**Kick-off: junior marching snare drum**

School bands keep asking us for a snare drum that 9 to 13 year olds can march with for an hour. Adult drums are too heavy and too deep for them. We plan 6,000 a year, at a works cost of about 60 euros.

**Size and weight**
- At most 2.7 kg without the carrier, and 220 mm high overall, so that knees clear it.
- It is set down on its lower rim. Tuning screws, levers and carrying fitting must stay off the ground.

**Heads**
- Standard 10 in heads: ring 254 mm inside, 266 mm outside, 7 mm high, about 9 mm below the playing surface.
- Top and bottom tune separately with a standard drum key (5.9 mm square).
- Allow 2.4 kN total pull on each head, and 4 mm of give over its life.

**Snares**
- On and off with one thumb, at no more than 30 N. At the normal 40 N tension, a sleeve brushing past with 3 N must not throw them off.
- Tension adjustable while playing, up to 100 N, over at least 8 mm. Off means clear of the head at every setting.

**Carrying**
- Our school harness ends in an upright blade of powder-coated 40 x 5 mm flat bar (up to 40.75 x 5.5 mm before coating), with 80 mm free. The drum must lift off without tools.
- A pupil may lean on the far rim with 80 N.

**Use**
- Outdoors, in rain and sun, 0 to 40 °C.
- White first, other colours in batches of 200.
- Teachers replace heads and snares with a drum key and a screwdriver.

**Making it**
We have a wood shop, machining, presses, welding, painting and assembly. Regular suppliers cover castings, forgings, extrusions, rubber and plastic mouldings, composites, textiles, leather, wire goods, plating and fasteners.

# The design

**What the weight limit leaves for the shell**

The heads fix the shell's diameter. With a radius of 125 mm and a 0.5 mm skin, the head ring has 1.5 mm of clearance all round. A depth of 178 mm plus the rims gives 196 mm overall.

A 6 mm wall has a volume of about 0.82 litre. In acrylic that is 0.97 kg; in light plywood, at about 0.55 kg/l, it is 0.45 kg. Acrylic would take the 2.4 kg drum to about 2.9 kg, so the shell is plywood, laminated round a form. The head's pull only compresses it: 2.4 kN over about 4,600 mm² is 0.5 MPa.

Small colour batches decide the outside. Paint needs a masked and rubbed-down run for each colour, while a glued PVC wrap only needs another sheet. Its lap is 15 mm long, beside a rear lug, and cuts the ring's clearance there to 0.95 mm.

The bearing edges are rounded at 2 mm outside and bevelled at 45 degrees inside. Two beds in the lower edge, 80 mm wide and 1.5 mm deep, let the thin head curve towards the wires.

**Tuning two heads separately**

Long rods from rim to rim would be the cheapest, but every turn would change both heads. Each head therefore gets its own rods. With six, the brief's 2.4 kN is 400 N a rod; I design for 450 N, since nobody tightens evenly.

Twelve single lugs would mean twelve castings to polish and plate. The cost aim favours six double-ended ones, in which the top and bottom pulls also largely cancel. They are hollow zinc die castings with steel swivel nuts. A nut's foot bears on 15.6 mm² of zinc: 450 / 15.6 = 29 MPa. Ribs tie the screw bosses to both side walls, so the 1.5 mm front wall is not bent by the mounting screws. A soft moulded block behind each nut keeps it on its seat when the rod is out.

The rods are No. 12-24, cold-headed with rolled threads, on a 277 mm circle. That leaves 2.75 mm between rod and head ring. As drawn, a rod has over 11 mm in its nut and about 10 mm free beyond its tip.

**One hoop form, used twice**

The hoop's step presses on the head ring, and its lip stands 9 mm beyond the bearing edge. I use 1.6 mm steel. At 2.3 mm the pair would gain about 0.28 kg (31 x 0.7 x 830 mm of steel each), which is nearly all the mass margin.

Both hoops are drawn, pierced, curled and chromed from the same form. The lower one gets two extra windows, 30 x 7.5 mm, for the snare straps. Without them the straps would pass under the lip and be crushed when the drum is set down. The lower rod heads stay 6.2 mm off the ground.

**Holding the snares on without a latch**

Twelve coiled wires are soldered to two plates. A doubled polyester strap pulls each plate, with both ends pinched in a screwed clamp, so a teacher can change the set with a screwdriver.

A plain lever with an 11 mm crank and its thumb tab 48 mm from the pivot would be pushed open by 100 x 11 / 48 = 23 N, and would need a catch. I use an over-centre linkage instead. Lever, link and slider draw the strap up 11 mm, and the crank stops 15 degrees past centre against the slider. The link's line then passes 4 mm from the pivot, so 40 N of tension holds the tab with 40 x 4 / 48 = 3.3 N. At 5 degrees this would be 1.1 N. A wave washer under the pivot's head adds friction and keeps the linkage quiet.

The slider's guide rivets are 48 mm apart and the link pushes 18 mm to one side, so this offset loads each rivet with only 18 / 48 = 0.38 of the push. These plates are blanked from 2 mm S355 steel, a single gauge for the whole mechanism.

For fine tension, an M5 screw with a brass knob moves a zinc strap carrier along the slider by 0.8 mm a turn, over 10.25 mm. A spring holds the screw's collar on its shelf when the strap is slack.

**Hanging from the harness blade**

I allow 100 N on the far rim. With the drum's own weight that is about 29 N m at the blade. A steel pocket 60 mm high turns this into 29 / 0.06 = 480 N at its ends; a 30 mm pocket would double it.

The pocket is 6 mm deep, which takes the thickest coated bar, and its closed top seats on the blade. A plate behind the blade keeps it off the wrap. Four M4 screws hold the pocket. The upper two pull about 270 N each, or 1.7 MPa under 15 mm washers on the plywood.

**One head made, one bought**

The batter film is 0.3 mm polyester, heat-formed and then crimped with an aluminium core into a rolled aluminium channel. A 110 mm dot reinforces its centre. The 0.10 mm snare-side film is too thin for our forming, so that head is bought complete. The fixing screws and their nuts, the washers and the retaining clip are standard.

**Assembly while the shell is open**

1. Glue on the wrap and drill it together with the shell. Flare in the vent eyelet and fit the badge.
2. Load nuts and soft blocks into the lugs, and screw the lugs on from inside.
3. Rivet up the throw-off on its base, then add carrier, screw and knob. Grease guides, pivots and thread.
4. Bolt on butt, throw-off and carrying pocket. Their nuts are inside, so this comes before the heads.
5. Fit the bottom head, hoop and rods, then the top ones.
6. Thread the straps through the snare plates, pull the tails tight and clamp them.

**Check against the brief**

- Mass: met, 2.4 kg against 2.7 kg; the harness strap still to come must fit in the difference.
- Height: met, 196 mm against 220 mm.
- Fittings off the ground: met; the lowest of those named are the rod heads, at 6.2 mm. The slack wires themselves may touch the ground if the drum is put down with the snares off.
- Standard heads: met; the ring clears by 0.95 mm at the lap.
- Separate tuning with a standard key: met; each head has six rods of its own, with 5.9 mm squares.
- Head pull of 2.4 kN: to be tested. I estimate 120 MPa at most in the lug at 450 N a rod, against a yield near 220 MPa. But the pull never stops, and zinc creeps: the stress it can bear for years at 40 °C must still be worked out, and the lug thickened if that is lower.
- 4 mm of give: met; 5 mm is allowed, and the lip is then still 4 mm proud.
- Thumb force of 30 N: to be tested. I estimate 25 N at the tightest setting when greased. Run dry it could pass 60 N, twice the limit, so a grease that rain doesn't wash out, and how often to renew it, must be settled before release.
- 3 N sleeve: to be tested. 3.3 N plus about 2 N of friction holds it at 40 N tension. With the knob backed off, little more than the friction remains.
- 100 N snare tension: to be tested; estimated at 110 N at the knob's end.
- 8 mm of adjustment: met, 10.25 mm.
- Snares clear when off: to be tested; about 2 mm of slack is expected at the tightest setting.
- Harness blade: met. The thickest bar, 40.75 x 5.5 mm before coating, has 41.8 mm between the pocket's bends and 6 mm of depth, and the pocket takes up 62 of the 80 mm free. The play lets the drum tip by about 1 degree.
- Lifts off without tools: met as drawn, straight up; the strap described next must open by hand to keep it so.
- Stays on the blade when knocked: missed. There is no latch, so a hard upward knock can also lift it, and the drum can then fall on the pupil's feet. Before release, a hand-opened strap to the harness must be added and shown to keep the pocket on the blade against such a knock. Still to be worked out are which part of the harness can hold the strap, since the plain blade gives it no catch, how it is fixed to the drum, and what pull it must take.
- 80 N on the far rim: to be tested. Only the pocket's screws and the plywood under them are worked out, at 100 N.
- Rain, sun and 0 to 40 °C: to be tested. Most of the outside metal is plated. The badge's screws and the knob's set screw are stainless steel, since blackened ones may rust.
- White and small colour batches: met by the wrap.
- Heads and snares changed with key and screwdriver: met.
- 60 euros: not costed. Double-ended lugs, the shared hoop form and the single-gauge throw-off serve it. The drawn hoops work against it, since about two thirds of each blank is waste.

One wear point remains: the strap can brush the edge of its window. That edge is still drawn square, and must be rounded before the hoop is plated.

The model doesn't yet include the strap to the harness.

design.py (build123d, millimetres) builds the pieces and their assembly, and ends with product, the parts list, where each made piece names the folder of its shop programs. Its other words: bodies: what moves as one, the first standing still; joins: how the copies of a body hold; joints: a tree, each at 0 in the pose drawn; after: joints that move first; holds_by: the pair that keeps a setting, or hand, or load; lifted: off the floor for this move; flexible: thin and springy; stops: copies that meet at the end of a range; loops: pins that close a linkage; couples: gears, screws, belts and cables; followers: pushed along until they touch; springs: their two ends; order: each copy with the way it comes from, and how far; show: about six seconds of the product at work; comes_out: pulls right out; flexes: a piece that bends as the hinge; slings: cloth or cord fast to two bodies; bends: pressed aside as the other moves; in_place: wound, tied or threaded where it sits; carries: the load of its use; yearly: how many are made in a year; spec: the ratings, loads, sizes and flows of such a product. Part 1 of 2:

FILE: design.py
"""Junior marching snare drum, 10 x 7 in."""
from math import acos, degrees, hypot, radians, sin, sqrt, tan

from build123d import *


# Angles run round the drum from the strainer. Fittings on the wall are drawn with their
# origin on the wrap, x along the wall, y up and z outward.
STRAINER_AT = 30
LUGS_AT = range(30, 360, 60)
BUTT_AT, BADGE_AT = 180, 240
CLIP_AT, VENT_AT = 60, 120
HEIGHT = 196
MID = HEIGHT / 2

# Shell and wrap
SHELL_R, SHELL_H = 125, 178
SHELL_T = 6
EDGE_R, EDGE_BEVEL = 2, 3.5  # bearing edge: round outside, 45 degrees inside
BED_W, BED_DEPTH = 80, 1.5
BED_R = (BED_W**2 / 4 + BED_DEPTH**2) / (2 * BED_DEPTH)
WRAP_T, WRAP_H = 0.5, 168
SEAM_AT, SEAM_LAP, SEAM_GLUE, SEAM_BEND = 103, 7, 0.05, 20  # a glued lap of 7 degrees beside a rear lug
WRAP_MID, LAP_MID = SHELL_R + WRAP_T / 2, SHELL_R + 1.5 * WRAP_T + SEAM_GLUE
RAMP = degrees(acos((WRAP_MID - SEAM_BEND) / (LAP_MID - SEAM_BEND)))
RAMP_L = (LAP_MID - SEAM_BEND) * sin(radians(RAMP))
WRAP_R, BORE_R, EDGE_Z = SHELL_R + WRAP_T, SHELL_R - SHELL_T, MID - SHELL_H / 2
M3_CLEAR, M4_CLEAR = 3.4, 4.5
THREAD_ALLOWANCE = 0.11  # off the pitch diameter of a rolled thread, for its plating and its nut's

# Hoops, triple-flanged, measured from the lip
HOOP_T, HOOP_H = 1.6, 24.5
LIP_R, LIP_RISE, LIP_BEND = 132.3, 1.4, 1.6
WALL_R, STEP_Z, NECK_BEND = 129.5, 16.5, 1.2
SHOULDER_R, SHOULDER_BEND, SKIRT_R = 135.3, 3.6, 137.5
EAR_Z, EAR_TIP, EAR_HALF, EAR_ROOT, EAR_SLOPE, EAR_BEND, EAR_HOLE = 16.7, 144.5, 6.5, 19.5, 37, 4, 6.2
EAR_BLEND = 3
WINDOW_W, WINDOW_H, WINDOW_Z, WINDOW_CORNER = 30, 7.5, 10.2, 1.6

# Heads: the ring is that of a standard 10 in head
BATTER_T = 0.3  # 0.25 would thin too far in forming
SNARE_FILM_T, DOT_T, DOT_GLUE = 0.1, 0.13, 0.05
DOT_D = 110
RING_IN, RING_OUT, RING_H = 127, 133, 7
RING_T, RING_LIP, RING_CORNER = 0.8, 3, 1.6  # crimped at a radius of one thickness
RING_DROP = STEP_Z + HOOP_T - EDGE_Z
COLLAR_SLOPE = 71
CORE_W, CORE_H = 3.9, 5
CORE_R, CORE_CORNER = RING_OUT - RING_T - CORE_W / 2, RING_CORNER - RING_T

# Tension rods: No. 12-24, with the square of a standard drum key
ROD_CIRCLE_R, ROD_D, ROD_PITCH = 138.5, 5.5, 25.4 / 24
ROD_L = 60
ROD_SHANK_D, ROD_PLAIN = ROD_D - 0.65 * ROD_PITCH - THREAD_ALLOWANCE, 9
KEY_SQUARE, KEY_CORNERS, KEY_FROM, ROD_HEAD_H = 5.9, 7.6, 2.8, 9.5
ROD_COLLAR_D, ROD_COLLAR_H, ROD_WASHER_T = 9.5, 1.4, 1
ROD_OUT = ROD_CIRCLE_R - WRAP_R
DRAW_DOWN = 5  # how far a head gives over its life

# Lugs: an outline is the half width at the middle, then (half width, y) at the crease and at the end
LUG_H = 20
LUG_BACK, LUG_FRONT = (9.5, (8.4, 23), (6.1, 31)), (6.9, (5.7, 19), (4.4, 27))
LUG_CROWN = (19.7, 19, 17.7)  # height at the middle, the crease and the end
POCKET_BACK, POCKET_FRONT = (7.9, (6.8, 23), (4.7, 30.5)), (5.45, (4.4, 19), (3.4, 27))
LUG_WALL, SEAT_Y = 1.5, 24
BOSS_Y, BOSS_D, BOSS_L, BOSS_HOLE = 8, 7, 4, 7.5
BOSS_THREAD, BOSS_DRILLED = 10.5, 19
RIB_T = 0.8  # at its free edge; a rib ties each boss to both side walls
NUT_D, NUT_L, NUT_HOLE = 7, 10, 7.3
FOOT_W, FOOT_H, FOOT_T, FOOT_CORNER = 7.8, 7.4, 2, 0.6
RETAINER_L, RETAINER_H, RETAINER_FLOOR, RETAINER_SQUEEZE = 11, 16.5, 5, 0.4
RETAINER_BACK, RETAINER_FRONT, RETAINER_TAPER = 15.6, 11.4, 1.4  # widths, 0.5 over the lug's pocket
BROAD_D, BROAD_T, FENDER_D, FENDER_T = 12, 1.6, 15, 1.25  # washers inside the shell
WAVE_T = 0.5  # DIN 137 wave washers, pressed flat

# Badge and vent
BADGE_W, BADGE_H, BADGE_T, BADGE_HOLE, BADGE_PILOT = 48.5, 29.5, 0.5, 2.4, 1.6
BADGE_Z, BADGE_SCREW_AT = 95.5, 9.8
VENT_D, VENT_T, VENT_FLANGE, VENT_FLARE, VENT_HOLE = 9, 0.4, 15, 12.5, 9.2

# Brackets: a stance is (x of the knee, angle of the foot's screw, distance from heel to screw), left and right
SHEET_T, BEND_R, TOE, FOOT_ROUND = 2, 2, 5.5, 2.5
BUTT_Z, BUTT_DECK, BUTT_H = 59, 4.5, 8
BUTT_STANCE = ((-18.5, -13.2, 7), (18.5, 13.2, 7))
BUTT_SCREW_Y = -6
NECKING_D, NECKING_H = 5, 1.2  # drawn collars that lengthen the M3 threads
BUTT_FOOT = ((-6, BUTT_H / 2), (TOE, BUTT_H / 2), (TOE, -11.5), (-5, -11.5), (-6, -BUTT_H / 2))
PLATE_W, PLATE_T, PLATE_FLAT, PLATE_LIP, CLAMP_X = 35, 1.2, 5, 1.4, 10.5

# Carrier clip: a pocket with a steel back and a closed top
CLIP_Z, CLIP_H, CLIP_SCREW_Y, CLIP_SCREW_AT, CLIP_STOP_W = 129, 60, 23, 15, 30
BLADE_W, BLADE_T, BLADE_PLAY = 40, 5, 1  # the carrier's blade is EN 10058 flat bar, with play for its tolerance and powder coat
CLIP_DECK = PLATE_T + BLADE_T + BLADE_PLAY + SHEET_T
CLIP_STANCE = tuple((s * (BLADE_W / 2 + BEND_R), s * CLIP_SCREW_AT, 8.5) for s in (-1, 1))  # its bends clear the blade's corners

# Strainer, measured from the height of the lever's pivot; its guides, pivots and thread are greased
PIVOT_Z, PIVOT_X, DECK, PLAY = 70, 18, 13, 0.15
BASE_STANCE = ((-14, -11.5, 9), (39, 22.5, 8.5))
BASE_Y, BASE_H = 7, 74
CRANK, LINK_L, PAST_CENTRE, THROW = 11, 25, 15, 95
HUB_R, EYE_R, LINK_W = 7, 5.5, 9.5
HANDLE_W, HANDLE_KNEE, HANDLE_TOP, THUMB_H, THUMB_OUT = 10, 18, 52, 16, 12
GUIDES_Y = (-12, 36)  # far apart against the link's offset, so that the slider cannot cock
SLIDER_W, SLIDER_FOOT, SHELF_Y, SHELF_OUT = 16, -26.5, 44, 6
TAIL_W, TAIL_L, CHEEK_Y, CHEEK_H, CHEEK_OUT = 10, 34, -10.5, 14, 8
RIVET_D, RIVET_SHOULDER, RIVET_HEAD, RIVET_HEAD_H, RIVET_TAIL, RIVET_TAIL_H = 3, 4.5, 7, 1.8, 4.5, 1.5
RIVET_HOLE, SHOULDER_HOLE, HEAD_SLOT, SLOT_SPARE = 3.2, 4.8, 7.8, 1.5
PIVOT_D, PIVOT_HEAD, PIVOT_HOLE = 5, 10, 5.3  # for a DIN 137 M5 wave washer
SCREW_OUT, SCREW_D, SCREW_PITCH, SCREW_HOLE = 25.5, 5, 0.8, 5.4
SCREW_UP, SCREW_DOWN, SCREW_THREAD, COLLAR_D, COLLAR_H = 16, 43, 24, 9, 1.5
FLAT_AT, FLAT_L = 2, 7  # the set screw's flat
SPRING_D, SPRING_WIRE, SPRING_COILS, SPRING_FREE, SPRING_L = 7.5, 0.8, 4, 12.5, 9
KNOB_D, KNOB_H, KNOB_NECK_D, KNOB_NECK_H, KNOB_Y = 13, 8, 8, 1.5, 54.5
KNOB_BORE, KNOB_CHAMFER, SET_SCREW_AT, SET_SCREW_L = 5.2, 0.6, -104, 4
BAR_W, BAR_H, BAR_Y, CLAMP_FACE, CLAMP_BAR_T = 30, 10.5, -21, 24, 5
NECK_W, NECK_L, NECK_TOP, BACK_CHAMFER = 13.4, 24.25, 22.3, 1
NOSE_W, NOSE_TIP_W, NOSE_H, NOSE_TOP, DRAFT = 17, 10.5, 8.5, 30.5, 1.5
GROOVE = (-SHEET_T - SPRING_L - 0.7, -SHEET_T - SPRING_L + 0.05)  # for a DIN 6799 size 4 clip
LAYER = DECK + PLAY
CARRIER_BACK = LAYER + SHEET_T + PLAY
CARRIER_PARTING = CARRIER_BACK + BACK_CHAMFER
NOSE_Y = BAR_Y + BAR_H / 2 + NECK_L + NOSE_H / 2
CRANK_PIN = Vector(0, CRANK).rotate(Axis.Z, PAST_CENTRE)
EAR_Y = CRANK_PIN.Y + sqrt(LINK_L**2 - CRANK_PIN.X**2)
OPEN_PIN = CRANK_PIN.rotate(Axis.Z, -THROW)
STROKE = EAR_Y - OPEN_PIN.Y - sqrt(LINK_L**2 - OPEN_PIN.X**2)
ADJUST = (CHEEK_Y + CHEEK_H - NOSE_Y + NOSE_H / 2, CHEEK_Y - BAR_Y - BAR_H / 2)

# Snares and straps
WIRES, WIRE_D, COIL_D, WIRE_PITCH, WIRE_L = 12, 0.4, 2, 3, 186
COILS, STRETCH = 51, 2.7  # coils between the plates; 40 N as drawn, 110 N at the knob's end, and slack at both when thrown off
END_W, END_L, END_T, END_TIP_W, END_R = 40, 22, 0.8, 24, 106
END_SLOT_W, END_SLOT_L, END_BAR = 3, 17, 5
SNARE_DROP = 1.2  # degrees that the wires sink when thrown off
STRAP_W, STRAP_T, STRAP_BEND, STRAP_CORNER = 15, 0.3, 0.4, 2
STRAP_PITCH = STRAP_T + 0.02  # from layer to layer of a doubled strap
NIP = STRAP_PITCH + STRAP_T
FILM_Z = EDGE_Z - SNARE_FILM_T
END_Z = FILM_Z - COIL_D - END_T


def bent(points, t, radius):
    """The section of a sheet of thickness t along a centre line; radius is inside the bends."""
    radii = radius if isinstance(radius, list) else [radius] * (len(points) - 2)
    with BuildSketch() as section:
        with BuildLine():
            FilletPolyline(*points, radius=[r + t / 2 for r in radii])
        trace(line_width=t)
    return section.sketch


def wall(angle, z):
    """The place of a fitting on the wrap."""
    return Rot(0, 0, angle) * Pos(WRAP_R, 0, z) * Location(Plane.YZ)


def aside(angle, y=0):
    """A place on the wrap beside a fitting's origin."""
    return Pos(0, y, -WRAP_R) * Rot(0, angle, 0) * Pos(0, 0, WRAP_R)


def saddle(stance, deck, lift=0):
    """The centre line (x, z) of a bracket that bridges the wall, from screw to screw; its feet stand lift off the wrap."""
    sides = []
    for knee, angle, heel in stance:
        foot = [(aside(angle) * Pos(x, 0, lift + SHEET_T / 2)).position for x in (0, heel if knee < 0 else -heel)]
        sides.append([(p.X, p.Z) for p in foot] + [(knee, deck - SHEET_T / 2)])
    return sides[0] + sides[1][::-1]


# Bolts through the shell: (angle, z)
BOLTS = [(BUTT_AT + a, BUTT_Z + BUTT_SCREW_Y) for _, a, _ in BUTT_STANCE]
BOLTS += [(a, PIVOT_Z + BASE_Y) for _, a, _ in BASE_STANCE]
BOLTS += [(CLIP_AT + a, CLIP_Z + y) for _, a, _ in CLIP_STANCE for y in (-CLIP_SCREW_Y, CLIP_SCREW_Y)]
BOSSES = [(a, MID + y) for a in LUGS_AT for y in (-BOSS_Y, BOSS_Y)]
BADGE_SCREWS = [(BADGE_AT + a, BADGE_Z) for a in (-BADGE_SCREW_AT, BADGE_SCREW_AT)]
WALL_HOLES = [(a, z, M4_CLEAR) for a, z in BOLTS] + [(a, z, BOSS_HOLE) for a, z in BOSSES]
WALL_HOLES += [(a, z, BADGE_PILOT) for a, z in BADGE_SCREWS] + [(VENT_AT, MID, VENT_HOLE)]


def bed_depth(y):
    return BED_DEPTH - BED_R + sqrt(BED_R**2 - y**2)


def make_shell():
    """The bevel and the round-over of the bearing edge run on through the snare beds."""
    crest = BORE_R + EDGE_BEVEL
    with BuildPart() as bevel:  # follows one bed
        for a in range(-20, 21, 5):
            with BuildSketch(Plane.XZ.rotated((0, 0, a))), Locations((crest, bed_depth(crest * sin(radians(a))) - SHELL_H / 2)):
                Polygon((1, -1), (-SHELL_T, SHELL_T), (-SHELL_T, -1), align=None)
        loft()
    with BuildPart() as shell:
        with BuildSketch(Plane.YZ) as section:
            with Locations((BORE_R, 0)):
                Rectangle(SHELL_T, SHELL_H, align=(Align.MIN, Align.CENTER))
            chamfer(section.vertices().group_by(Axis.X)[0], EDGE_BEVEL)
        revolve()
        with BuildSketch(Plane.YZ), Locations((0, BED_DEPTH - SHELL_H / 2 - BED_R)):  # snare beds
            Circle(BED_R)
        extrude(amount=WRAP_R, both=True, mode=Mode.SUBTRACT)
        fillet([e for e in shell.edges() if e.geom_type != GeomType.LINE and hypot((e @ 0.5).X, (e @ 0.5).Y) > SHELL_R - 0.01], EDGE_R)
        with PolarLocations(0, 2):
            add(bevel.part, mode=Mode.SUBTRACT)
        for angle, z, d in WALL_HOLES:
            with Locations(wall(angle, z - MID)):
                Cylinder(d / 2, 3 * SHELL_T, mode=Mode.SUBTRACT)
    return shell.part


def make_wrap():
    """Its end leaves the shell on a tangent and is glued down over its beginning; the lap takes up the shell's tolerance."""
    with BuildPart() as wrap:
        with BuildSketch(Plane.XY.rotated((0, 0, SEAM_AT))):
            with BuildLine():
                turn = CenterArc((0, 0), WRAP_MID, 0, 360 - RAMP)
                ramp = Line(turn @ 1, turn @ 1 + (turn % 1) * RAMP_L)
                lap = CenterArc((0, 0), LAP_MID, 0, SEAM_LAP)
                TangentArc(ramp @ 1, lap @ 0, tangent=ramp % 1)
            trace(line_width=WRAP_T)
        extrude(amount=WRAP_H / 2, both=True)
        for angle, z, d in WALL_HOLES:
            with Locations(wall(angle, z - MID)):
                Cylinder(d / 2, SHELL_T, mode=Mode.SUBTRACT)
    return wrap.part


def hoop_form(inset, bottom, top):
    """The solid within the hoop's outer face (inset 0) or inner face: wall, step, skirt and ears."""
    step, flare = STEP_Z + inset, (SKIRT_R - SHOULDER_R) / (HOOP_H - STEP_Z)
    shoulder = SHOULDER_R - inset * (sqrt(1 + flare**2) - flare)
    seat, half = EAR_Z + inset, EAR_HALF - inset * tan(radians(EAR_SLOPE / 2))
    spread = half + (top - seat) / tan(radians(EAR_SLOPE))
    with BuildPart() as form:
        with BuildSketch(Plane.XZ):
            with BuildLine():
                side = FilletPolyline((WALL_R - inset, bottom), (WALL_R - inset, step), (shoulder, step), (shoulder + flare * (top - step), top),
                                      radius=[NECK_BEND + inset, SHOULDER_BEND - inset])
                Polyline(side @ 1, (0, top), (0, bottom), side @ 0)
            make_face()
        revolve()
        with BuildSketch(*[Plane.YZ.rotated((0, 0, a)).offset(BORE_R) for a in LUGS_AT]):
            with BuildLine():
                ear = FilletPolyline((-spread, top), (-half, seat), (half, seat), (spread, top), radius=EAR_BEND - inset)
                Line(ear @ 1, ear @ 0)
            make_face()
        extrude(amount=EAR_TIP + 8 - BORE_R)
        creases = [e for e in form.edges(Select.NEW) if (e @ 0.5).Z < top - 0.1]
        fillet(creases, EAR_BLEND + inset)
    return form.part


def hoop_plan():
    """The trimmed outline of skirt and ears."""
    root = sqrt(SKIRT_R**2 - EAR_ROOT**2)
    with BuildSketch() as ear:
        Polygon((root, -EAR_ROOT), (EAR_TIP, -EAR_HALF), (EAR_TIP, EAR_HALF), (root, EAR_ROOT), align=None)
        fillet(ear.vertices().group_by(Axis.X)[-1], 12)
    with BuildSketch() as plan:
        Circle(SKIRT_R + 0.1)
        add([ear.sketch.rotate(Axis.Z, a) for a in LUGS_AT])
    return plan.sketch


def hoop_body(bottom, windows):
    """A hoop as drawn, trimmed and pierced, its wall straight from bottom."""
    with BuildPart() as hoop:
        add(hoop_form(0, bottom, HOOP_H + 2))
        add(hoop_form(HOOP_T, bottom - 1, HOOP_H + 3), mode=Mode.SUBTRACT)
        extrude(Pos(0, 0, bottom) * hoop_plan(), HOOP_H - bottom, dir=(0, 0, 1), mode=Mode.INTERSECT)
        with PolarLocations(ROD_CIRCLE_R, len(LUGS_AT), LUGS_AT[0]):
            Cylinder(EAR_HOLE / 2, 2 * HOOP_H, mode=Mode.SUBTRACT)
        if windows:
            with BuildSketch(Plane.YZ), Locations((0, WINDOW_Z)):
                RectangleRounded(WINDOW_W, WINDOW_H, WINDOW_CORNER)
            extrude(amount=EAR_TIP, both=True, mode=Mode.SUBTRACT)
    return hoop.part


def make_batter_hoop(windows=False):
    middle, waist = WALL_R - HOOP_T / 2, 5
    with BuildPart() as hoop:
        add(hoop_body(waist, windows))
        with BuildSketch(Plane.XZ):  # the flared lip
            add(bent([(LIP_R, 0.75), (middle, 0.75 + LIP_RISE), (middle, waist)], HOOP_T, LIP_BEND))
        revolve()
    return hoop.part


def make_snare_hoop():
    return make_batter_hoop(windows=True)


def film_section(t):
    """Over the bearing edge, down the collar, and under the ring's core."""
    edge = SHELL_R - EDGE_R + (EDGE_R + t / 2) * tan(radians(COLLAR_SLOPE / 2))
    collar, floor = RING_IN + RING_T + BATTER_T / 2, RING_T + BATTER_T / 2 - RING_DROP - RING_H
    knee = t / 2 - (collar - edge) * tan(radians(COLLAR_SLOPE))
    return bent([(0, t / 2), (edge, t / 2), (collar, knee), (collar + 0.15, floor), (CORE_R + 1, floor)], t, [EDGE_R, 1, 0.5])


def make_batter_film():
    with BuildPart() as film:
        with BuildSketch(Plane.XZ):
            add(film_section(BATTER_T))
        revolve()
    return film.part


def make_snare_ring():
    with BuildPart() as ring:
        with BuildSketch(Plane.XZ), Locations(((RING_IN + RING_OUT) / 2, -RING_DROP - RING_H / 2)):
            RectangleRounded(RING_OUT - RING_IN, RING_H, RING_CORNER)
        revolve()
    return ring.part


def make_snare_film():
    # Drawn flat, although tension draws it into the beds
    with BuildPart() as film:
        with BuildSketch(Plane.XZ):
            add(film_section(SNARE_FILM_T))
        revolve()
        add(make_snare_ring(), mode=Mode.SUBTRACT)
    return film.part


def make_dot():
    with BuildPart() as dot:
        with BuildSketch():
            Circle(DOT_D / 2)
        extrude(amount=DOT_T)
    return dot.part


def ring_line():
    """The centre line of the ring's jacket, with its lip crimped over the core."""
    inner, outer, floor = RING_IN + RING_T / 2, RING_OUT - RING_T / 2, RING_T / 2 - RING_H
    return [(inner, -2 * RING_T), (inner, floor), (outer, floor), (outer, -RING_T / 2), (RING_OUT - RING_LIP, -RING_T / 2)]


def make_head_ring():
    # Jacket and core each have a butt joint, set opposite one another, but are drawn closed
    with BuildPart() as ring:
        with BuildSketch(Plane.XZ):
            add(bent(ring_line(), RING_T, RING_CORNER - RING_T))
        revolve()
    return ring.part


def make_ring_core():
    with BuildPart() as core:
        with BuildSketch(Plane.XZ):
            with Locations((CORE_R, 0)):
                RectangleRounded(CORE_W, CORE_H, CORE_CORNER)
        revolve()
    return core.part


def rod_outline(shank_d):
    """The rod's half section; the thread is rolled up from the shank."""
    collar, corner = ROD_COLLAR_D / 2, KEY_CORNERS / 2
    with BuildSketch() as half:
        Polygon((0, -ROD_L), (shank_d / 2 - 0.5, -ROD_L), (shank_d / 2, 0.5 - ROD_L), (shank_d / 2, -ROD_PLAIN), (ROD_SHANK_D / 2, -ROD_PLAIN + 0.1), (ROD_SHANK_D / 2, 0),
                (collar, 0), (collar, ROD_COLLAR_H), (corner, KEY_FROM), (corner, ROD_HEAD_H), (0, ROD_HEAD_H), align=None)
        fillet(half.vertices().group_by(Axis.Y)[-1].sort_by(Axis.X)[-1], 2)
        fillet(half.vertices().group_by(Axis.X)[-1], 0.4)
    return half.sketch


def make_tension_rod():
    with BuildPart() as rod:
        with BuildSketch(Plane.XZ):
            add(rod_outline(ROD_D))
        revolve()
        with BuildSketch(Plane.XY.offset(KEY_FROM)):
            Circle(ROD_COLLAR_D)
            Rectangle(KEY_SQUARE, KEY_SQUARE, mode=Mode.SUBTRACT)
        extrude(amount=ROD_HEAD_H, mode=Mode.SUBTRACT)
    return rod.part


def lug_loft(back, front):
    with BuildPart() as body:
        for z, (middle, (crease, crease_y), (end, end_y)) in ((-0.5, back), (LUG_H, front)):
            with BuildSketch(Plane.XY.offset(z)):
                with BuildLine():
                    for s in (1, -1):
                        ThreePointArc((s * crease, -s * crease_y), (s * middle, 0), (s * crease, s * crease_y))
                        Polyline((s * crease, s * crease_y), (s * end, s * end_y), (-s * end, s * end_y), (-s * crease, s * crease_y))
                make_face()
        loft(ruled=True)
    return body.part


def lug_side(middle, points):
    """A side view, crowned in the middle; points (y, z) run from the crease to the back."""
    with BuildPart() as side:
        with BuildSketch(Plane.YZ):
            with BuildLine():
                other = [(-y, z) for y, z in points]
                ThreePointArc(other[0], (0, middle), points[0])
                Polyline(*points, *other[::-1])
            make_face()
        extrude(amount=LUG_H, both=True)
    return side.part

def make_lug():
    middle, crease_z, end_z = LUG_CROWN
    (_, back_y), (_, front_y), end_y = LUG_BACK[1], LUG_FRONT[1], LUG_FRONT[2][1] + 1
    crease_y = front_y + (back_y - front_y) * (LUG_H - crease_z) / (LUG_H + 0.5)
    seat = (ROD_OUT + FOOT_H / 2 + 0.2, ROD_OUT - FOOT_H / 2 - 0.3)
    with BuildPart() as pocket:
        add(lug_loft(POCKET_BACK, POCKET_FRONT))
        add(lug_side(middle - LUG_WALL, [(crease_y, crease_z - LUG_WALL), (SEAT_Y, seat[0]), (SEAT_Y, seat[1]), (27.5, 7), (29.5, -1)]), mode=Mode.INTERSECT)
        with BuildSketch(Plane.XY.offset(-1)), GridLocations(0, 2 * BOSS_Y, 1, 2):  # ribs
            Rectangle(2 * LUG_BACK[0], RIB_T)
        extrude(amount=LUG_H, taper=-1, mode=Mode.SUBTRACT)
        fillet([e for e in pocket.edges() if e.center().Z > 0 and (abs(e.center().X) > 1 or abs(e.center().Y) < BOSS_Y + RIB_T)], 0.4)
    with BuildPart() as lug:
        add(lug_loft(LUG_BACK, LUG_FRONT))
        add(lug_side(middle, [(crease_y, crease_z), (end_y, end_z), (end_y + LUG_H, -1)]), mode=Mode.INTERSECT)
        fillet([e for e in lug.edges() if e.center().Z > 0], 0.8)
        add(pocket.part, mode=Mode.SUBTRACT)
        with Locations((0, 0, -WRAP_R)):
            Cylinder(WRAP_R, SHELL_H, rotation=(90, 0, 0), mode=Mode.SUBTRACT)
        with BuildSketch(Plane.XY.offset(-BOSS_L)):
            with GridLocations(0, 2 * BOSS_Y, 1, 2):
                Circle(BOSS_D / 2)
        extrude(amount=BOSS_L + middle - LUG_WALL + 0.2, taper=-1)
        with Locations(Plane.XY.offset(-BOSS_L).rotated((180, 0, 0))), GridLocations(0, 2 * BOSS_Y, 1, 2):
            CounterBoreHole(3.3 / 2, 4 / 2, BOSS_THREAD, BOSS_DRILLED)
        with Locations(Plane.ZX.offset(SEAT_Y), Plane.ZX.offset(-SEAT_Y - NUT_L)), Locations((ROD_OUT, 0)):
            Cylinder(NUT_HOLE / 2, NUT_L, align=(Align.CENTER, Align.CENTER, Align.MIN), mode=Mode.SUBTRACT)
    return lug.part


def make_swivel_nut():
    with BuildPart() as nut:
        with BuildSketch():
            Circle(NUT_D / 2)
        extrude(amount=NUT_L)
        chamfer(nut.edges().sort_by(Axis.Z)[-1], 0.3)
        with BuildSketch():
            RectangleRounded(FOOT_W, FOOT_H, FOOT_CORNER)
        extrude(amount=-FOOT_T)
        Hole(ROD_D / 2)
    return nut.part


def make_retainer():
    """A soft block, wedged between the lug's walls and boss. Its cheeks pass the rod and press the nut onto its seat."""
    slot, lean = ROD_D / 2 + 0.2, 0.2
    with BuildPart() as retainer:
        for z, width, half in ((0, RETAINER_BACK, RETAINER_L / 2), (RETAINER_H, RETAINER_FRONT, RETAINER_L / 2 - lean)):
            with BuildSketch(Plane.XY.offset(z)):
                wide, narrow = width / 2, (width - RETAINER_TAPER * 2 * half / RETAINER_L) / 2
                Polygon((-wide, -half), (wide, -half), (narrow, half), (-narrow, half), align=None)
        loft(ruled=True)
        with BuildSketch(Plane.XZ) as groove:
            Polygon((-slot, RETAINER_FLOOR), (slot, RETAINER_FLOOR), (slot + lean, RETAINER_H), (-slot - lean, RETAINER_H), align=None)
            fillet(groove.vertices().group_by(Axis.Y)[0], 2)
        extrude(amount=RETAINER_L, both=True, mode=Mode.SUBTRACT)
    return retainer.part


def make_badge():
    with BuildPart() as badge:
        with BuildSketch(Plane.XZ):
            with Locations((0, -WRAP_R)):
                Circle(WRAP_R + BADGE_T)
                Circle(WRAP_R, mode=Mode.SUBTRACT)
        extrude(amount=BADGE_H, both=True)
        with BuildSketch():
            Ellipse(BADGE_W / 2, BADGE_H / 2)
        extrude(amount=SHELL_T, both=True, mode=Mode.INTERSECT)
        with Locations(aside(-BADGE_SCREW_AT), aside(BADGE_SCREW_AT)):
            Cylinder(BADGE_HOLE / 2, SHELL_T, mode=Mode.SUBTRACT)
    return badge.part


def eyelet_line():
    """Flange, barrel and the flare inside the shell."""
    r, inside = (VENT_D - VENT_T) / 2, sqrt(BORE_R**2 - VENT_FLARE**2 / 4) - WRAP_R - VENT_T / 2
    return [(VENT_FLANGE / 2, VENT_T / 2), (r, VENT_T / 2), (r, inside), (VENT_FLARE / 2, inside)]


def make_eyelet():
    with BuildPart() as eyelet:
        with BuildSketch(Plane.XZ):
            add(bent(eyelet_line(), VENT_T, VENT_T))
        revolve()
    return eyelet.part


def bracket(stance, deck, height, foot, screws_y, lift=0):
    """A bridge with a foot at each end; foot is the right one's outline about its screws."""
    with BuildPart() as part:
        with BuildSketch(Plane.XZ):
            add(bent(saddle(stance, deck, lift), SHEET_T, BEND_R))
        extrude(amount=height / 2, both=True)
        for side, (_, angle, _) in zip((-1, 1), stance):
            with BuildSketch(aside(angle) * Pos(0, 0, lift)):
                add(foot if side > 0 else foot.mirror(Plane.YZ))
            extrude(amount=SHEET_T, dir=Plane(aside(angle)).z_dir)
            with Locations(*[aside(angle, y) for y in screws_y]):
                Cylinder(M4_CLEAR / 2, 2 * (lift + SHEET_T), mode=Mode.SUBTRACT)
    return part.part


def foot_outline(points):
    with BuildSketch() as foot:
        Polygon(*points[::-1], align=None)
        fillet([v for v in foot.vertices() if v.X > min(points)[0] + 0.1], FOOT_ROUND)
    return foot.sketch


def square_foot(height):
    return foot_outline([(0, height / 2), (TOE, height / 2), (TOE, -height / 2), (0, -height / 2)])


def make_butt():
    with BuildPart() as butt:
        add(bracket(BUTT_STANCE, BUTT_DECK, BUTT_H, foot_outline(BUTT_FOOT), [BUTT_SCREW_Y]))
        with BuildSketch(Plane.XY.offset(BUTT_DECK - SHEET_T)), GridLocations(2 * CLAMP_X, 0, 2, 1):
            Circle(NECKING_D / 2)
        extrude(amount=-NECKING_H)
        with GridLocations(2 * CLAMP_X, 0, 2, 1):
            Hole(3 / 2)
    return butt.part


def plate_line():
    """The clamp plate's centre line (y, z): both long edges turn toward the shell."""
    z = PLATE_T / 2
    return [(-PLATE_FLAT - PLATE_LIP, z - PLATE_LIP), (-PLATE_FLAT, z), (PLATE_FLAT, z), (PLATE_FLAT + PLATE_LIP, z - PLATE_LIP)]


def make_clamp_plate():
    with BuildPart() as plate:
        with BuildSketch(Plane.YZ):
            add(bent(plate_line(), PLATE_T, PLATE_T))
        extrude(amount=PLATE_W / 2, both=True)
        with GridLocations(2 * CLAMP_X, 0, 2, 1):
            Hole(M3_CLEAR / 2)
    return plate.part


def make_carrier_clip():
    """A pocket that drops over the carrier's blade until its closed top seats. The drum's overhang wedges it there."""
    with BuildPart() as clip:
        add(bracket(CLIP_STANCE, CLIP_DECK, CLIP_H, square_foot(CLIP_H), [-CLIP_SCREW_Y, CLIP_SCREW_Y], PLATE_T))
        with BuildSketch(Plane.YZ):
            add(bent([(y, CLIP_DECK - z) for y, z in flange_line(CLIP_H / 2, CLIP_DECK - PLATE_T)], SHEET_T, BEND_R))
        extrude(amount=CLIP_STOP_W / 2, both=True)
    return clip.part


def clip_plate_line():
    """The centre line (x, z) of the pocket's flat back, and of its wings under the clip's feet."""
    knee, toe = (WRAP_R + PLATE_T / 2) * tan(radians(CLIP_SCREW_AT / 2)), (aside(CLIP_SCREW_AT) * Pos(TOE, 0, PLATE_T / 2)).position
    return [(-toe.X, toe.Z), (-knee, PLATE_T / 2), (knee, PLATE_T / 2), (toe.X, toe.Z)]


def make_clip_plate():
    with BuildPart() as plate:
        with BuildSketch(Plane.XZ):
            add(bent(clip_plate_line(), PLATE_T, BEND_R))
        extrude(amount=CLIP_H / 2, both=True)
        fillet([e for e in plate.edges() if abs(e.length - PLATE_T) < 0.001], FOOT_ROUND)
        with Locations(*[aside(a, y) for _, a, _ in CLIP_STANCE for y in (-CLIP_SCREW_Y, CLIP_SCREW_Y)]):
            Cylinder(M4_CLEAR / 2, 3 * PLATE_T, mode=Mode.SUBTRACT)
    return plate.part


def base_slots():
    """Two guides for the slider, of which the upper stops its fall, and room for the heads of the link's rivets."""
    with BuildSketch() as slots:
        for x, y, width, spare in ((0, GUIDES_Y[0], SHOULDER_HOLE, 1), (0, GUIDES_Y[1], SHOULDER_HOLE, -PLAY), (PIVOT_X, EAR_Y, HEAD_SLOT, 1)):
            with Locations((x, y + (SLOT_SPARE - STROKE - spare) / 2)):
                SlotCenterToCenter(SLOT_SPARE + STROKE + spare, width, rotation=90)
        over = degrees(SLOT_SPARE / 2 / CRANK)
        with BuildLine(mode=Mode.PRIVATE):
            arc = CenterArc((PIVOT_X, 0), CRANK, 90 + PAST_CENTRE + over, -THROW - 2 * over)
        SlotArc(arc, HEAD_SLOT)
    return slots.sketch


def make_strainer_base():
    with BuildPart() as base:
        add(Pos(0, BASE_Y) * bracket(BASE_STANCE, DECK, BASE_H, square_foot(BASE_H), [0]))
        with BuildSketch(Plane.XY.offset(DECK)):
            add(base_slots())
            with Locations((PIVOT_X, 0)):
                Circle(RIVET_HOLE / 2)
        extrude(amount=-SHEET_T, mode=Mode.SUBTRACT)
    return base.part


def flange_line(start, out):
    """The centre line of a flange that turns outward at start."""
    corner = start + BEND_R + SHEET_T / 2
    return [(start - 1, SHEET_T / 2), (corner, SHEET_T / 2), (corner, out)]


def slider_face():
    waist = SLIDER_FOOT + TAIL_L
    with BuildSketch() as face:
        with Locations((0, SLIDER_FOOT)):
            Rectangle(TAIL_W, TAIL_L, align=(Align.CENTER, Align.MIN))
        with Locations((0, waist)):
            Rectangle(SLIDER_W, SHELF_Y - BEND_R - waist, align=(Align.CENTER, Align.MIN))
        with Locations((PIVOT_X / 2, EAR_Y)):
            SlotCenterToCenter(PIVOT_X, 2 * EYE_R)
        fillet([v for v in face.vertices() if v.Y < EAR_Y + EYE_R + 0.01 and v.X < SLIDER_W / 2 + 0.01], 1)
        with Locations(*[(0, y) for y in GUIDES_Y]):
            Circle(RIVET_HOLE / 2, mode=Mode.SUBTRACT)
        with Locations((PIVOT_X, EAR_Y)):
            Circle(SHOULDER_HOLE / 2, mode=Mode.SUBTRACT)
    return face.sketch


def make_slider():
    reach = SCREW_OUT - LAYER
    with BuildPart() as slider:
        extrude(slider_face(), SHEET_T)
        with BuildSketch(Plane.YZ):  # shelf for the adjusting screw
            add(bent(flange_line(SHELF_Y - BEND_R, reach + SHELF_OUT), SHEET_T, BEND_R))
        extrude(amount=SLIDER_W / 2, both=True)
        fillet(slider.edges().filter_by(Axis.Y).group_by(Axis.Z)[-1], SHELF_OUT)
        with BuildSketch(Plane.XZ.offset(-CHEEK_Y)):  # cheeks that guide and stop the carrier
            add(bent(flange_line(TAIL_W / 2, CHEEK_OUT), SHEET_T, BEND_R))
            mirror(about=Plane.YZ)
        extrude(amount=CHEEK_H, dir=(0, 1, 0))
        with Locations(Plane.ZX.offset(SHELF_Y)), Locations((reach, 0)):
            Cylinder(SCREW_HOLE / 2, 2 * SHEET_T, mode=Mode.SUBTRACT)
    return slider.part


def lever_face():
    outer = EYE_R + HANDLE_W
    with BuildSketch() as face:
        with Locations((0, 0), CRANK_PIN):
            Circle(EYE_R)
        with Locations(CRANK_PIN / 2):
            Rectangle(2 * EYE_R, CRANK, rotation=PAST_CENTRE)
        Circle(HUB_R)
        Polygon((0, 0), (HUB_R - 1, -3), (outer, HANDLE_KNEE - 3), (outer, HANDLE_TOP), (EYE_R, HANDLE_TOP), (EYE_R, HANDLE_KNEE + 2), CRANK_PIN, align=None)
        fillet([v for v in face.vertices() if v.Y > HANDLE_KNEE - 4 and (v.X < outer - 1 or v.Y < HANDLE_KNEE)], 3)
    return face.sketch


def make_lever():
    """Raised, its crank stands past centre, so that the pull of the snares holds its handle against the slider's ear."""
    with BuildPart() as lever:
        extrude(lever_face(), SHEET_T, dir=(0, 0, 1))
        with BuildSketch(Plane.XZ.offset(-HANDLE_TOP)):  # thumb tab
            add(bent(flange_line(EYE_R + HANDLE_W, THUMB_OUT), SHEET_T, BEND_R))
        extrude(amount=THUMB_H, dir=(0, -1, 0))
        fillet(lever.edges().filter_by(Axis.X).group_by(Axis.Z)[-1], 3)
        Hole(PIVOT_HOLE / 2)
        with Locations(CRANK_PIN):
            Hole(SHOULDER_HOLE / 2)
    return lever.part


def make_link():
    with BuildPart() as link:
        with BuildSketch():
            SlotCenterToCenter(LINK_L, LINK_W)
            with GridLocations(LINK_L, 0, 2, 1):
                Circle(RIVET_HOLE / 2, mode=Mode.SUBTRACT)
        extrude(amount=SHEET_T)
    return link.part


def make_shoulder_rivet(shoulder=RIVET_SHOULDER, neck=SHEET_T + 2 * PLAY, head=RIVET_HEAD):
    """The shoulder seats at z = 0 on the plate that the tail is upset against."""
    with BuildPart() as rivet:
        for d, z, h in ((head, neck, RIVET_HEAD_H), (shoulder, 0, neck), (RIVET_D, -SHEET_T, SHEET_T), (RIVET_TAIL, -SHEET_T - RIVET_TAIL_H, RIVET_TAIL_H)):
            with Locations((0, 0, z + h / 2)):
                Cylinder(d / 2, h)
        fillet(rivet.edges().group_by(Axis.Z)[-1] + rivet.edges().group_by(Axis.Z)[0], 0.4)
    return rivet.part


def make_pivot_rivet():
    """Its head presses a wave washer on the lever, whose friction keeps the linkage still and quiet, on or off."""
    return make_shoulder_rivet(PIVOT_D, PLAY + SHEET_T + WAVE_T, PIVOT_HEAD)


def make_adjusting_screw():
    """The collar bears on the slider's shelf at z = 0."""
    with BuildPart() as screw:
        with BuildSketch(Plane.XY.offset(-SCREW_DOWN)):
            Circle(SCREW_D / 2)
        extrude(amount=SCREW_DOWN + SCREW_UP)
        chamfer(screw.edges().filter_by(GeomType.CIRCLE), 0.4)
        with BuildSketch():
            Circle(COLLAR_D / 2)
        extrude(amount=COLLAR_H)
        with BuildSketch(Plane.XY.offset(GROOVE[0])):
            Circle(SCREW_D)
            Circle(4 / 2, mode=Mode.SUBTRACT)
        extrude(amount=GROOVE[1] - GROOVE[0], mode=Mode.SUBTRACT)
        with Locations((FLAT_AT, 0, SCREW_UP)):
            Box(SCREW_D, SCREW_D, FLAT_L, align=(Align.MIN, Align.CENTER, Align.MAX), mode=Mode.SUBTRACT)
    return screw.part


def make_knob_spring():
    """Holds the collar on the shelf with 10 N when the snares are off, so that the knob neither wanders nor rattles."""
    with BuildPart() as spring:
        with BuildSketch():
            Circle(SPRING_D / 2)
            Circle(SPRING_D / 2 - SPRING_WIRE, mode=Mode.SUBTRACT)
        extrude(amount=SPRING_L)
    return spring.part


def make_knob():
    # The lathe rolls a diamond knurl into the rim, which is drawn smooth
    with BuildPart() as knob:
        with BuildSketch(Plane.XZ) as half:
            Polygon((0, -KNOB_NECK_H), (KNOB_NECK_D / 2 - 1, -KNOB_NECK_H), (KNOB_NECK_D / 2, 0), (KNOB_D / 2, 0), (KNOB_D / 2, KNOB_H), (0, KNOB_H), align=None)
            chamfer(half.vertices().group_by(Axis.X)[-1], KNOB_CHAMFER)
        revolve()
        Hole(KNOB_BORE / 2)
        with Locations(Plane.YZ.offset(KNOB_D / 2)), Locations((0, KNOB_H / 2)):
            CounterSinkHole(3 / 2, 3.8 / 2, KNOB_D / 2, 90)
    return knob.part


def make_strap_carrier(holes=True):
    """A clamp bar that rides on the slider's tail, a neck between its cheeks, and a nose threaded M5. The neck's core clears the lower guide rivet."""
    neck_y = BAR_Y + (BAR_H + NECK_L) / 2
    pads = ((BAR_Y, BAR_W, BAR_H, CLAMP_FACE), (neck_y, NECK_W, NECK_L + NOSE_H, NECK_TOP), (NOSE_Y, NOSE_W, NOSE_H, NECK_TOP + 1))
    cores = ((BAR_Y, 12, BAR_H - 4.5, CLAMP_FACE), (neck_y - 3, NECK_W - 6, NECK_L + 3, NECK_TOP), (NOSE_Y, NOSE_W - 6, NOSE_H - 4.5, SCREW_OUT - SCREW_D / 2))
    with BuildPart() as carrier:
        for y, w, h, top in pads:
            with BuildSketch(Plane.XY.offset(CARRIER_PARTING)) as pad, Locations((0, y)):
                RectangleRounded(w, h, 1.5)
            extrude(amount=top - CARRIER_PARTING, taper=DRAFT)
            extrude(pad.sketch, BACK_CHAMFER, dir=(0, 0, -1), taper=45)
        with BuildSketch(Plane.XY.offset(NECK_TOP + 1)), Locations((0, NOSE_Y)):
            RectangleRounded(NOSE_TIP_W, NOSE_H - 0.6, 1.5)
        extrude(amount=NOSE_TOP - NECK_TOP - 1, taper=DRAFT)
        for y, w, h, top in cores:
            with BuildPart(mode=Mode.SUBTRACT) as core:
                with BuildSketch(Plane.XY.offset(CARRIER_BACK)), Locations((0, y)):
                    RectangleRounded(w, h, 1)
                extrude(amount=top - 2 - CARRIER_BACK, taper=3)
                fillet(core.edges().group_by(Axis.Z)[-1], 0.5)
        if holes:
            with Locations((0, BAR_Y)), GridLocations(2 * CLAMP_X, 0, 2, 1):
                Hole(3 / 2)
            with Locations(Plane.ZX.offset(NOSE_Y)), Locations((SCREW_OUT, 0)):
                Cylinder(SCREW_D / 2, NOSE_H + 1, mode=Mode.SUBTRACT)
    return carrier.part


def make_clamp_bar():
    with BuildPart() as bar:
        with BuildSketch():
            RectangleRounded(BAR_W - 0.4, BAR_H - 0.4, 1.5)
        extrude(amount=CLAMP_BAR_T, taper=DRAFT)
        fillet(bar.edges().group_by(Axis.Z)[-1], 0.8)
        with BuildSketch():  # leaves two ridges that bite the strap
            RectangleRounded(12, BAR_H - 5, 1)
        extrude(amount=CLAMP_BAR_T - 2.5, taper=3, mode=Mode.SUBTRACT)
        fillet(bar.edges(Select.LAST).group_by(Axis.Z)[-1], 0.5)
        with GridLocations(2 * CLAMP_X, 0, 2, 1):
            Hole(M3_CLEAR / 2)
    return bar.part


def make_snare_plate():
    half, tip = END_W / 2, END_TIP_W / 2
    with BuildPart() as plate:
        with BuildSketch() as outline:
            Polygon((0, -tip), (0, tip), (-END_L / 2, half), (-END_L, half), (-END_L, -half), (-END_L / 2, -half), align=None)
            fillet(outline.vertices(), 2)
            with Locations((-END_BAR - END_SLOT_W / 2, 0)):
                SlotOverall(END_SLOT_L + END_SLOT_W / 2, END_SLOT_W, rotation=90, mode=Mode.SUBTRACT)
        extrude(amount=END_T)
    return plate.part


def make_snare_wire():
    """An open coil, drawn as its envelope."""
    with BuildPart() as wire:
        with BuildSketch():
            Circle(COIL_D / 2)
            Circle(COIL_D / 2 - WIRE_D, mode=Mode.SUBTRACT)
        extrude(amount=WIRE_L)
    return wire.part


def strap_line(clamped):
    """Points (radius, z) and inside radii of a doubled strap: from the clamp round the hoop's shoulder, through the window and
    under the bearing edge, then through the snare plate's slot, and back on top of itself into the same clamp."""
    run, slot, under = FILM_Z - STRAP_T / 2, END_R - END_BAR - STRAP_T, END_Z - STRAP_T
    inner = [Vector(p) for p in (*clamped, (SHOULDER_R + 0.65, STEP_Z + 1.3), (SHELL_R - 1.25, run), (slot, run))]
    radii = [STRAP_BEND + STRAP_PITCH] * (len(clamped) - 1) + [SHOULDER_BEND, EDGE_R + SNARE_FILM_T]
    normals = [(b - a).normalized().rotate(Axis.Z, 90) for a, b in zip(inner, inner[1:])]
    outer = [p + (m + n) * STRAP_PITCH / (1 + m.dot(n)) for p, m, n in zip(inner, normals[:1] + normals, normals)]
    wider = [r + (STRAP_PITCH if m.cross(n).Z < 0 else -STRAP_PITCH) for r, m, n in zip(radii, normals, normals[1:])]
    return [*inner, Vector(slot, under), Vector(END_R + 0.5, under), *outer[::-1]], radii + [STRAP_BEND] * 3 + wider[::-1]


BUTT_NIP, STRAINER_NIP, BAR_Z = WRAP_R + BUTT_DECK + STRAP_T / 2, WRAP_R + CLAMP_FACE + STRAP_T / 2, PIVOT_Z + BAR_Y
BUTT_STRAP = strap_line([(WRAP_R + STRAP_T, BUTT_Z + 29.5), (WRAP_R + STRAP_T, BUTT_Z + 18), (BUTT_NIP - 1.5, BUTT_Z + 6.1),
                         (BUTT_NIP, BUTT_Z + 4.6), (BUTT_NIP, BUTT_Z - 4.6), (BUTT_NIP - 1.5, BUTT_Z - 6.1), (SKIRT_R + STRAP_T, HOOP_H + 0.2)])

STRAINER_STRAP = strap_line([(STRAINER_NIP + 9, BAR_Z + 18), (STRAINER_NIP, BAR_Z + BAR_H / 2 + 0.5), (STRAINER_NIP, BAR_Z - BAR_H / 2 - 0.3)])


def make_butt_strap(line=BUTT_STRAP):
    # A strap is flat and takes this shape as it is pulled tight by its tails; here it is creased to it
    with BuildPart() as strap:
        with BuildSketch(Plane.XZ):
            add(bent(line[0], STRAP_T, line[1]))
        extrude(amount=STRAP_W / 2, both=True)
        fillet([e for e in strap.edges().filter_by(GeomType.LINE) if abs(e.length - STRAP_T) < 0.001], STRAP_CORNER)
    return strap.part


def make_strainer_strap():
    return make_butt_strap(STRAINER_STRAP)


def make_pan_screw(d, length, head_d, head_h):
    with BuildPart() as screw:
        with BuildSketch():
            Circle(head_d / 2)
        extrude(amount=head_h)
        fillet(screw.edges().sort_by(Axis.Z)[-1], 0.55 * head_h)
        with BuildSketch(Plane.XY.offset(head_h)):
            Rectangle(head_d / 2, d / 4)
            Rectangle(d / 4, head_d / 2)
        extrude(amount=-0.6 * head_h, mode=Mode.SUBTRACT)
        with BuildSketch():
            Circle(d / 2)
        extrude(amount=-length)
    return screw.part


def make_washer(bore, d, t):
    with BuildPart() as washer:
        with BuildSketch():
            Circle(d / 2)
            Circle(bore / 2, mode=Mode.SUBTRACT)
        extrude(amount=t)
    return washer.part


def make_lock_nut():
    with BuildPart() as nut:
        with BuildSketch():
            RegularPolygon(7 / 2, 6, major_radius=False)
        extrude(amount=3.2)
        with BuildSketch():
            Circle(6.6 / 2)
        extrude(amount=5)
        Hole(4 / 2)
    return nut.part


def make_set_screw():
    with BuildPart() as screw:
        with BuildSketch():
            Circle(3 / 2)
        extrude(amount=-SET_SCREW_L)
        with BuildSketch():
            RegularPolygon(1.5 / 2, 6, major_radius=False)
        extrude(amount=-1.5, mode=Mode.SUBTRACT)
    return screw.part


def make_e_clip():
    with BuildPart() as clip:
        with BuildSketch():
            Circle(9 / 2)
            Circle(4 / 2, mode=Mode.SUBTRACT)
            Rectangle(3.4, 9, align=(Align.CENTER, Align.MIN), mode=Mode.SUBTRACT)
        extrude(amount=0.7)
    return clip.part


DRUM = Rot(0, 0, STRAINER_AT)
STRAINER, BUTT, CLIP, VENT = DRUM * wall(0, PIVOT_Z), DRUM * wall(BUTT_AT, BUTT_Z), DRUM * wall(CLIP_AT, CLIP_Z), DRUM * wall(VENT_AT, MID)
UPRIGHT, OVER = Rot(-90, 0, 0), Rot(180, 0, 0)
SPINDLE = STRAINER * Pos(0, 0, SCREW_OUT) * UPRIGHT * Rot(0, 0, SET_SCREW_AT - 90)
ENDS = [DRUM * Pos(0, 0, MID), DRUM * Pos(0, 0, MID) * OVER]  # top, bottom
RODS = [end * Rot(0, 0, side * a) * Pos(ROD_CIRCLE_R, 0, 0) for side, end in zip((1, -1), ENDS) for a in LUGS_AT]

if __name__ == "__main__":
    edges = [end * Pos(0, 0, SHELL_H / 2) for end in ENDS]
    lugs = [DRUM * wall(a, MID) for a in LUGS_AT]
    behind_lug, behind_bolt = [Pos(0, 0, sqrt(BORE_R**2 - d**2 / 4) - WRAP_R) * OVER for d in (BROAD_D, FENDER_D)]
    bosses = [DRUM * wall(a, z) * behind_lug for a, z in BOSSES]
    bolts = [DRUM * wall(a, z) for a, z in BOLTS]
    plate = BUTT * Pos(0, 0, BUTT_DECK + NIP)
    bar = STRAINER * Pos(0, BAR_Y, CLAMP_FACE + NIP)
    spindle, knob = SPINDLE * Pos(0, 0, SHELF_Y + SHEET_T), SPINDLE * Pos(0, 0, KNOB_Y)
    crank_pin, ear_pin = Vector(PIVOT_X, 0) + CRANK_PIN, Vector(PIVOT_X, EAR_Y)
    link_at = Plane((crank_pin + ear_pin) / 2 + (0, 0, CARRIER_BACK), ear_pin - crank_pin, (0, 0, 1)).location
    rivets = [*[Pos(p + (0, 0, CARRIER_BACK)) * OVER for p in (crank_pin, ear_pin)], *[Pos(0, y, LAYER) * OVER for y in GUIDES_Y]]

    lug, rod, swivel_nut, retainer = make_lug(), make_tension_rod(), make_swivel_nut(), make_retainer()
    rivet, snare_plate, wire = make_shoulder_rivet(), make_snare_plate(), make_snare_wire()
    rod_washer, broad_washer = make_washer(5.7, 10, ROD_WASHER_T), make_washer(4.3, BROAD_D, BROAD_T)
    clamp_washer, lock_washer, fender_washer = make_washer(3.2, 7, WAVE_T), make_washer(4.3, 9, WAVE_T), make_washer(4.3, FENDER_D, FENDER_T)
    lug_screw, bolt, nut = make_pan_screw(4, 14, 8, 3.1), make_pan_screw(4, 20, 8, 3.1), make_lock_nut()
    butt_screw, bar_screw, badge_screw = make_pan_screw(3, 6, 5.6, 2.4), make_pan_screw(3, 12, 5.6, 2.4), make_pan_screw(2.2, 6.5, 4.2, 1.8)

    assembly = Compound(children=[
        ENDS[0] * make_shell(),  # Shell-1
        ENDS[0] * make_wrap(),  # Wrap-1
        VENT * make_eyelet(),  # Vent eyelet-1
        DRUM * wall(BADGE_AT, BADGE_Z) * make_badge(),  # Badge-1
        *[DRUM * wall(a, z) * Pos(0, 0, BADGE_T) * badge_screw for a, z in BADGE_SCREWS],  # Badge screw
        *[place * lug for place in lugs],  # Lug
        *[place * Pos(0, 0, SEAT_Y) * Rot(0, 0, 90) * swivel_nut for place in RODS],  # Swivel nut
        *[place * Rot(0, 0, a) * Pos(0, SEAT_Y - FOOT_T - RETAINER_L / 2 + RETAINER_SQUEEZE) * retainer for a in (0, 180) for place in lugs],  # Nut retainer
        *[place * broad_washer for place in bosses],  # Shell washer
        *[place * Pos(0, 0, BROAD_T) * lock_washer for place in bosses],  # Lock washer
        *[place * Pos(0, 0, BROAD_T + WAVE_T) * lug_screw for place in bosses],  # Lug screw
        *[place * Pos(0, 0, SHEET_T) * bolt for place in bolts[:4]],  # Mounting screw
        *[place * Pos(0, 0, PLATE_T + SHEET_T) * bolt for place in bolts[4:]],  # Mounting screw
        *[place * behind_bolt * fender_washer for place in bolts],  # Mounting washer
        *[place * behind_bolt * Pos(0, 0, FENDER_T) * nut for place in bolts],  # Mounting nut
        edges[0] * make_batter_film(),  # Batter film-1
        edges[0] * Pos(0, 0, BATTER_T + DOT_GLUE) * make_dot(),  # Centre dot-1
        edges[0] * Pos(0, 0, -RING_DROP) * make_head_ring(),  # Head ring-1
        edges[0] * Pos(0, 0, -RING_DROP - RING_T - CORE_H / 2) * make_ring_core(),  # Ring core-1
        edges[1] * make_snare_film(),  # Snare film-1
        edges[1] * make_snare_ring(),  # Snare ring-1
        DRUM * Pos(0, 0, HEIGHT) * OVER * make_batter_hoop(),  # Batter hoop-1
        DRUM * make_snare_hoop(),  # Snare hoop-1
        *[place * Pos(0, 0, MID - EAR_Z) * rod_washer for place in RODS],  # Rod washer
        *[place * Pos(0, 0, MID - EAR_Z + ROD_WASHER_T) * rod for place in RODS],  # Tension rod
        CLIP * make_clip_plate(),  # Clip plate-1
        CLIP * make_carrier_clip(),  # Carrier clip-1
        BUTT * make_butt(),  # Butt-1
        plate * make_clamp_plate(),  # Clamp plate-1
        *[plate * Pos(x, 0, PLATE_T) * clamp_washer for x in (-CLAMP_X, CLAMP_X)],  # Clamp washer
        *[plate * Pos(x, 0, PLATE_T + WAVE_T) * butt_screw for x in (-CLAMP_X, CLAMP_X)],  # Butt screw
        STRAINER * make_strainer_base(),  # Strainer base-1
        STRAINER * Pos(0, 0, LAYER) * make_slider(),  # Slider-1
        STRAINER * Pos(PIVOT_X, 0, LAYER) * make_lever(),  # Lever-1
        STRAINER * Pos(PIVOT_X, 0, LAYER + SHEET_T) * make_washer(PIVOT_HOLE, PIVOT_HEAD, WAVE_T),  # Pivot washer-1
        STRAINER * Pos(PIVOT_X, 0, DECK) * make_pivot_rivet(),  # Pivot rivet-1
        STRAINER * link_at * make_link(),  # Link-1
        *[STRAINER * place * rivet for place in rivets],  # Shoulder rivet
        spindle * make_adjusting_screw(),  # Adjusting screw-1
        SPINDLE * Pos(0, 0, SHELF_Y - SPRING_L) * make_knob_spring(),  # Knob spring-1
        spindle * Pos(0, 0, GROOVE[0]) * make_e_clip(),  # E-clip-1
        knob * make_knob(),  # Knob-1
        knob * Pos(FLAT_AT + SET_SCREW_L, 0, KNOB_H / 2) * Rot(0, 90, 0) * make_set_screw(),  # Set screw-1
        STRAINER * make_strap_carrier(),  # Strap carrier-1
        bar * make_clamp_bar(),  # Clamp bar-1
        *[bar * Pos(x, 0, CLAMP_BAR_T) * bar_screw for x in (-CLAMP_X, CLAMP_X)],  # Bar screw
        *[DRUM * Rot(0, 0, a) * Pos(END_R, 0, END_Z) * snare_plate for a in (BUTT_AT, 0)],  # Snare plate
        *[DRUM * Pos(-WIRE_L / 2, (k - (WIRES - 1) / 2) * WIRE_PITCH, FILM_Z - COIL_D / 2) * Rot(0, 90, 0) * wire for k in range(WIRES)],  # Snare wire
        DRUM * Rot(0, 0, BUTT_AT) * make_butt_strap(),  # Butt strap-1
        DRUM * make_strainer_strap(),  # Strainer strap-1
    ])


def at(place, x=0, y=0, z=0):
    return [round(c, 3) for c in (place * Pos(x, y, z)).position]


def way(place, x=0, y=0, z=1):
    return [round(c, 5) for c in (place * Pos(x, y, z)).position - place.position]


def copies(name, first, last):
    return [f"{name}-{k}" for k in range(first, last + 1)]


def made(name, material, finish, **more):
    return {name: {"folder": name.lower().replace(" ", "_"), "material": material, "finish": finish, **more}}


def put(names, direction, travel):
    return {"put": [names] if isinstance(names, str) else names, "from": direction, "travel": travel}


def bolted(body, angle, numbers):
    """A bracket goes on the wall, its screws through it, and washers and nuts on from inside."""
    steps = [put(body, way(DRUM * wall(angle, 0)), 30)]
    for n in numbers:
        radial = DRUM * wall(BOLTS[n - 1][0], 0)
        steps += [put(f"Mounting screw-{n}", way(radial), 25), put(f"Mounting washer-{n}", way(radial, z=-1), 15), put(f"Mounting nut-{n}", way(radial, z=-1), 15)]
    return steps
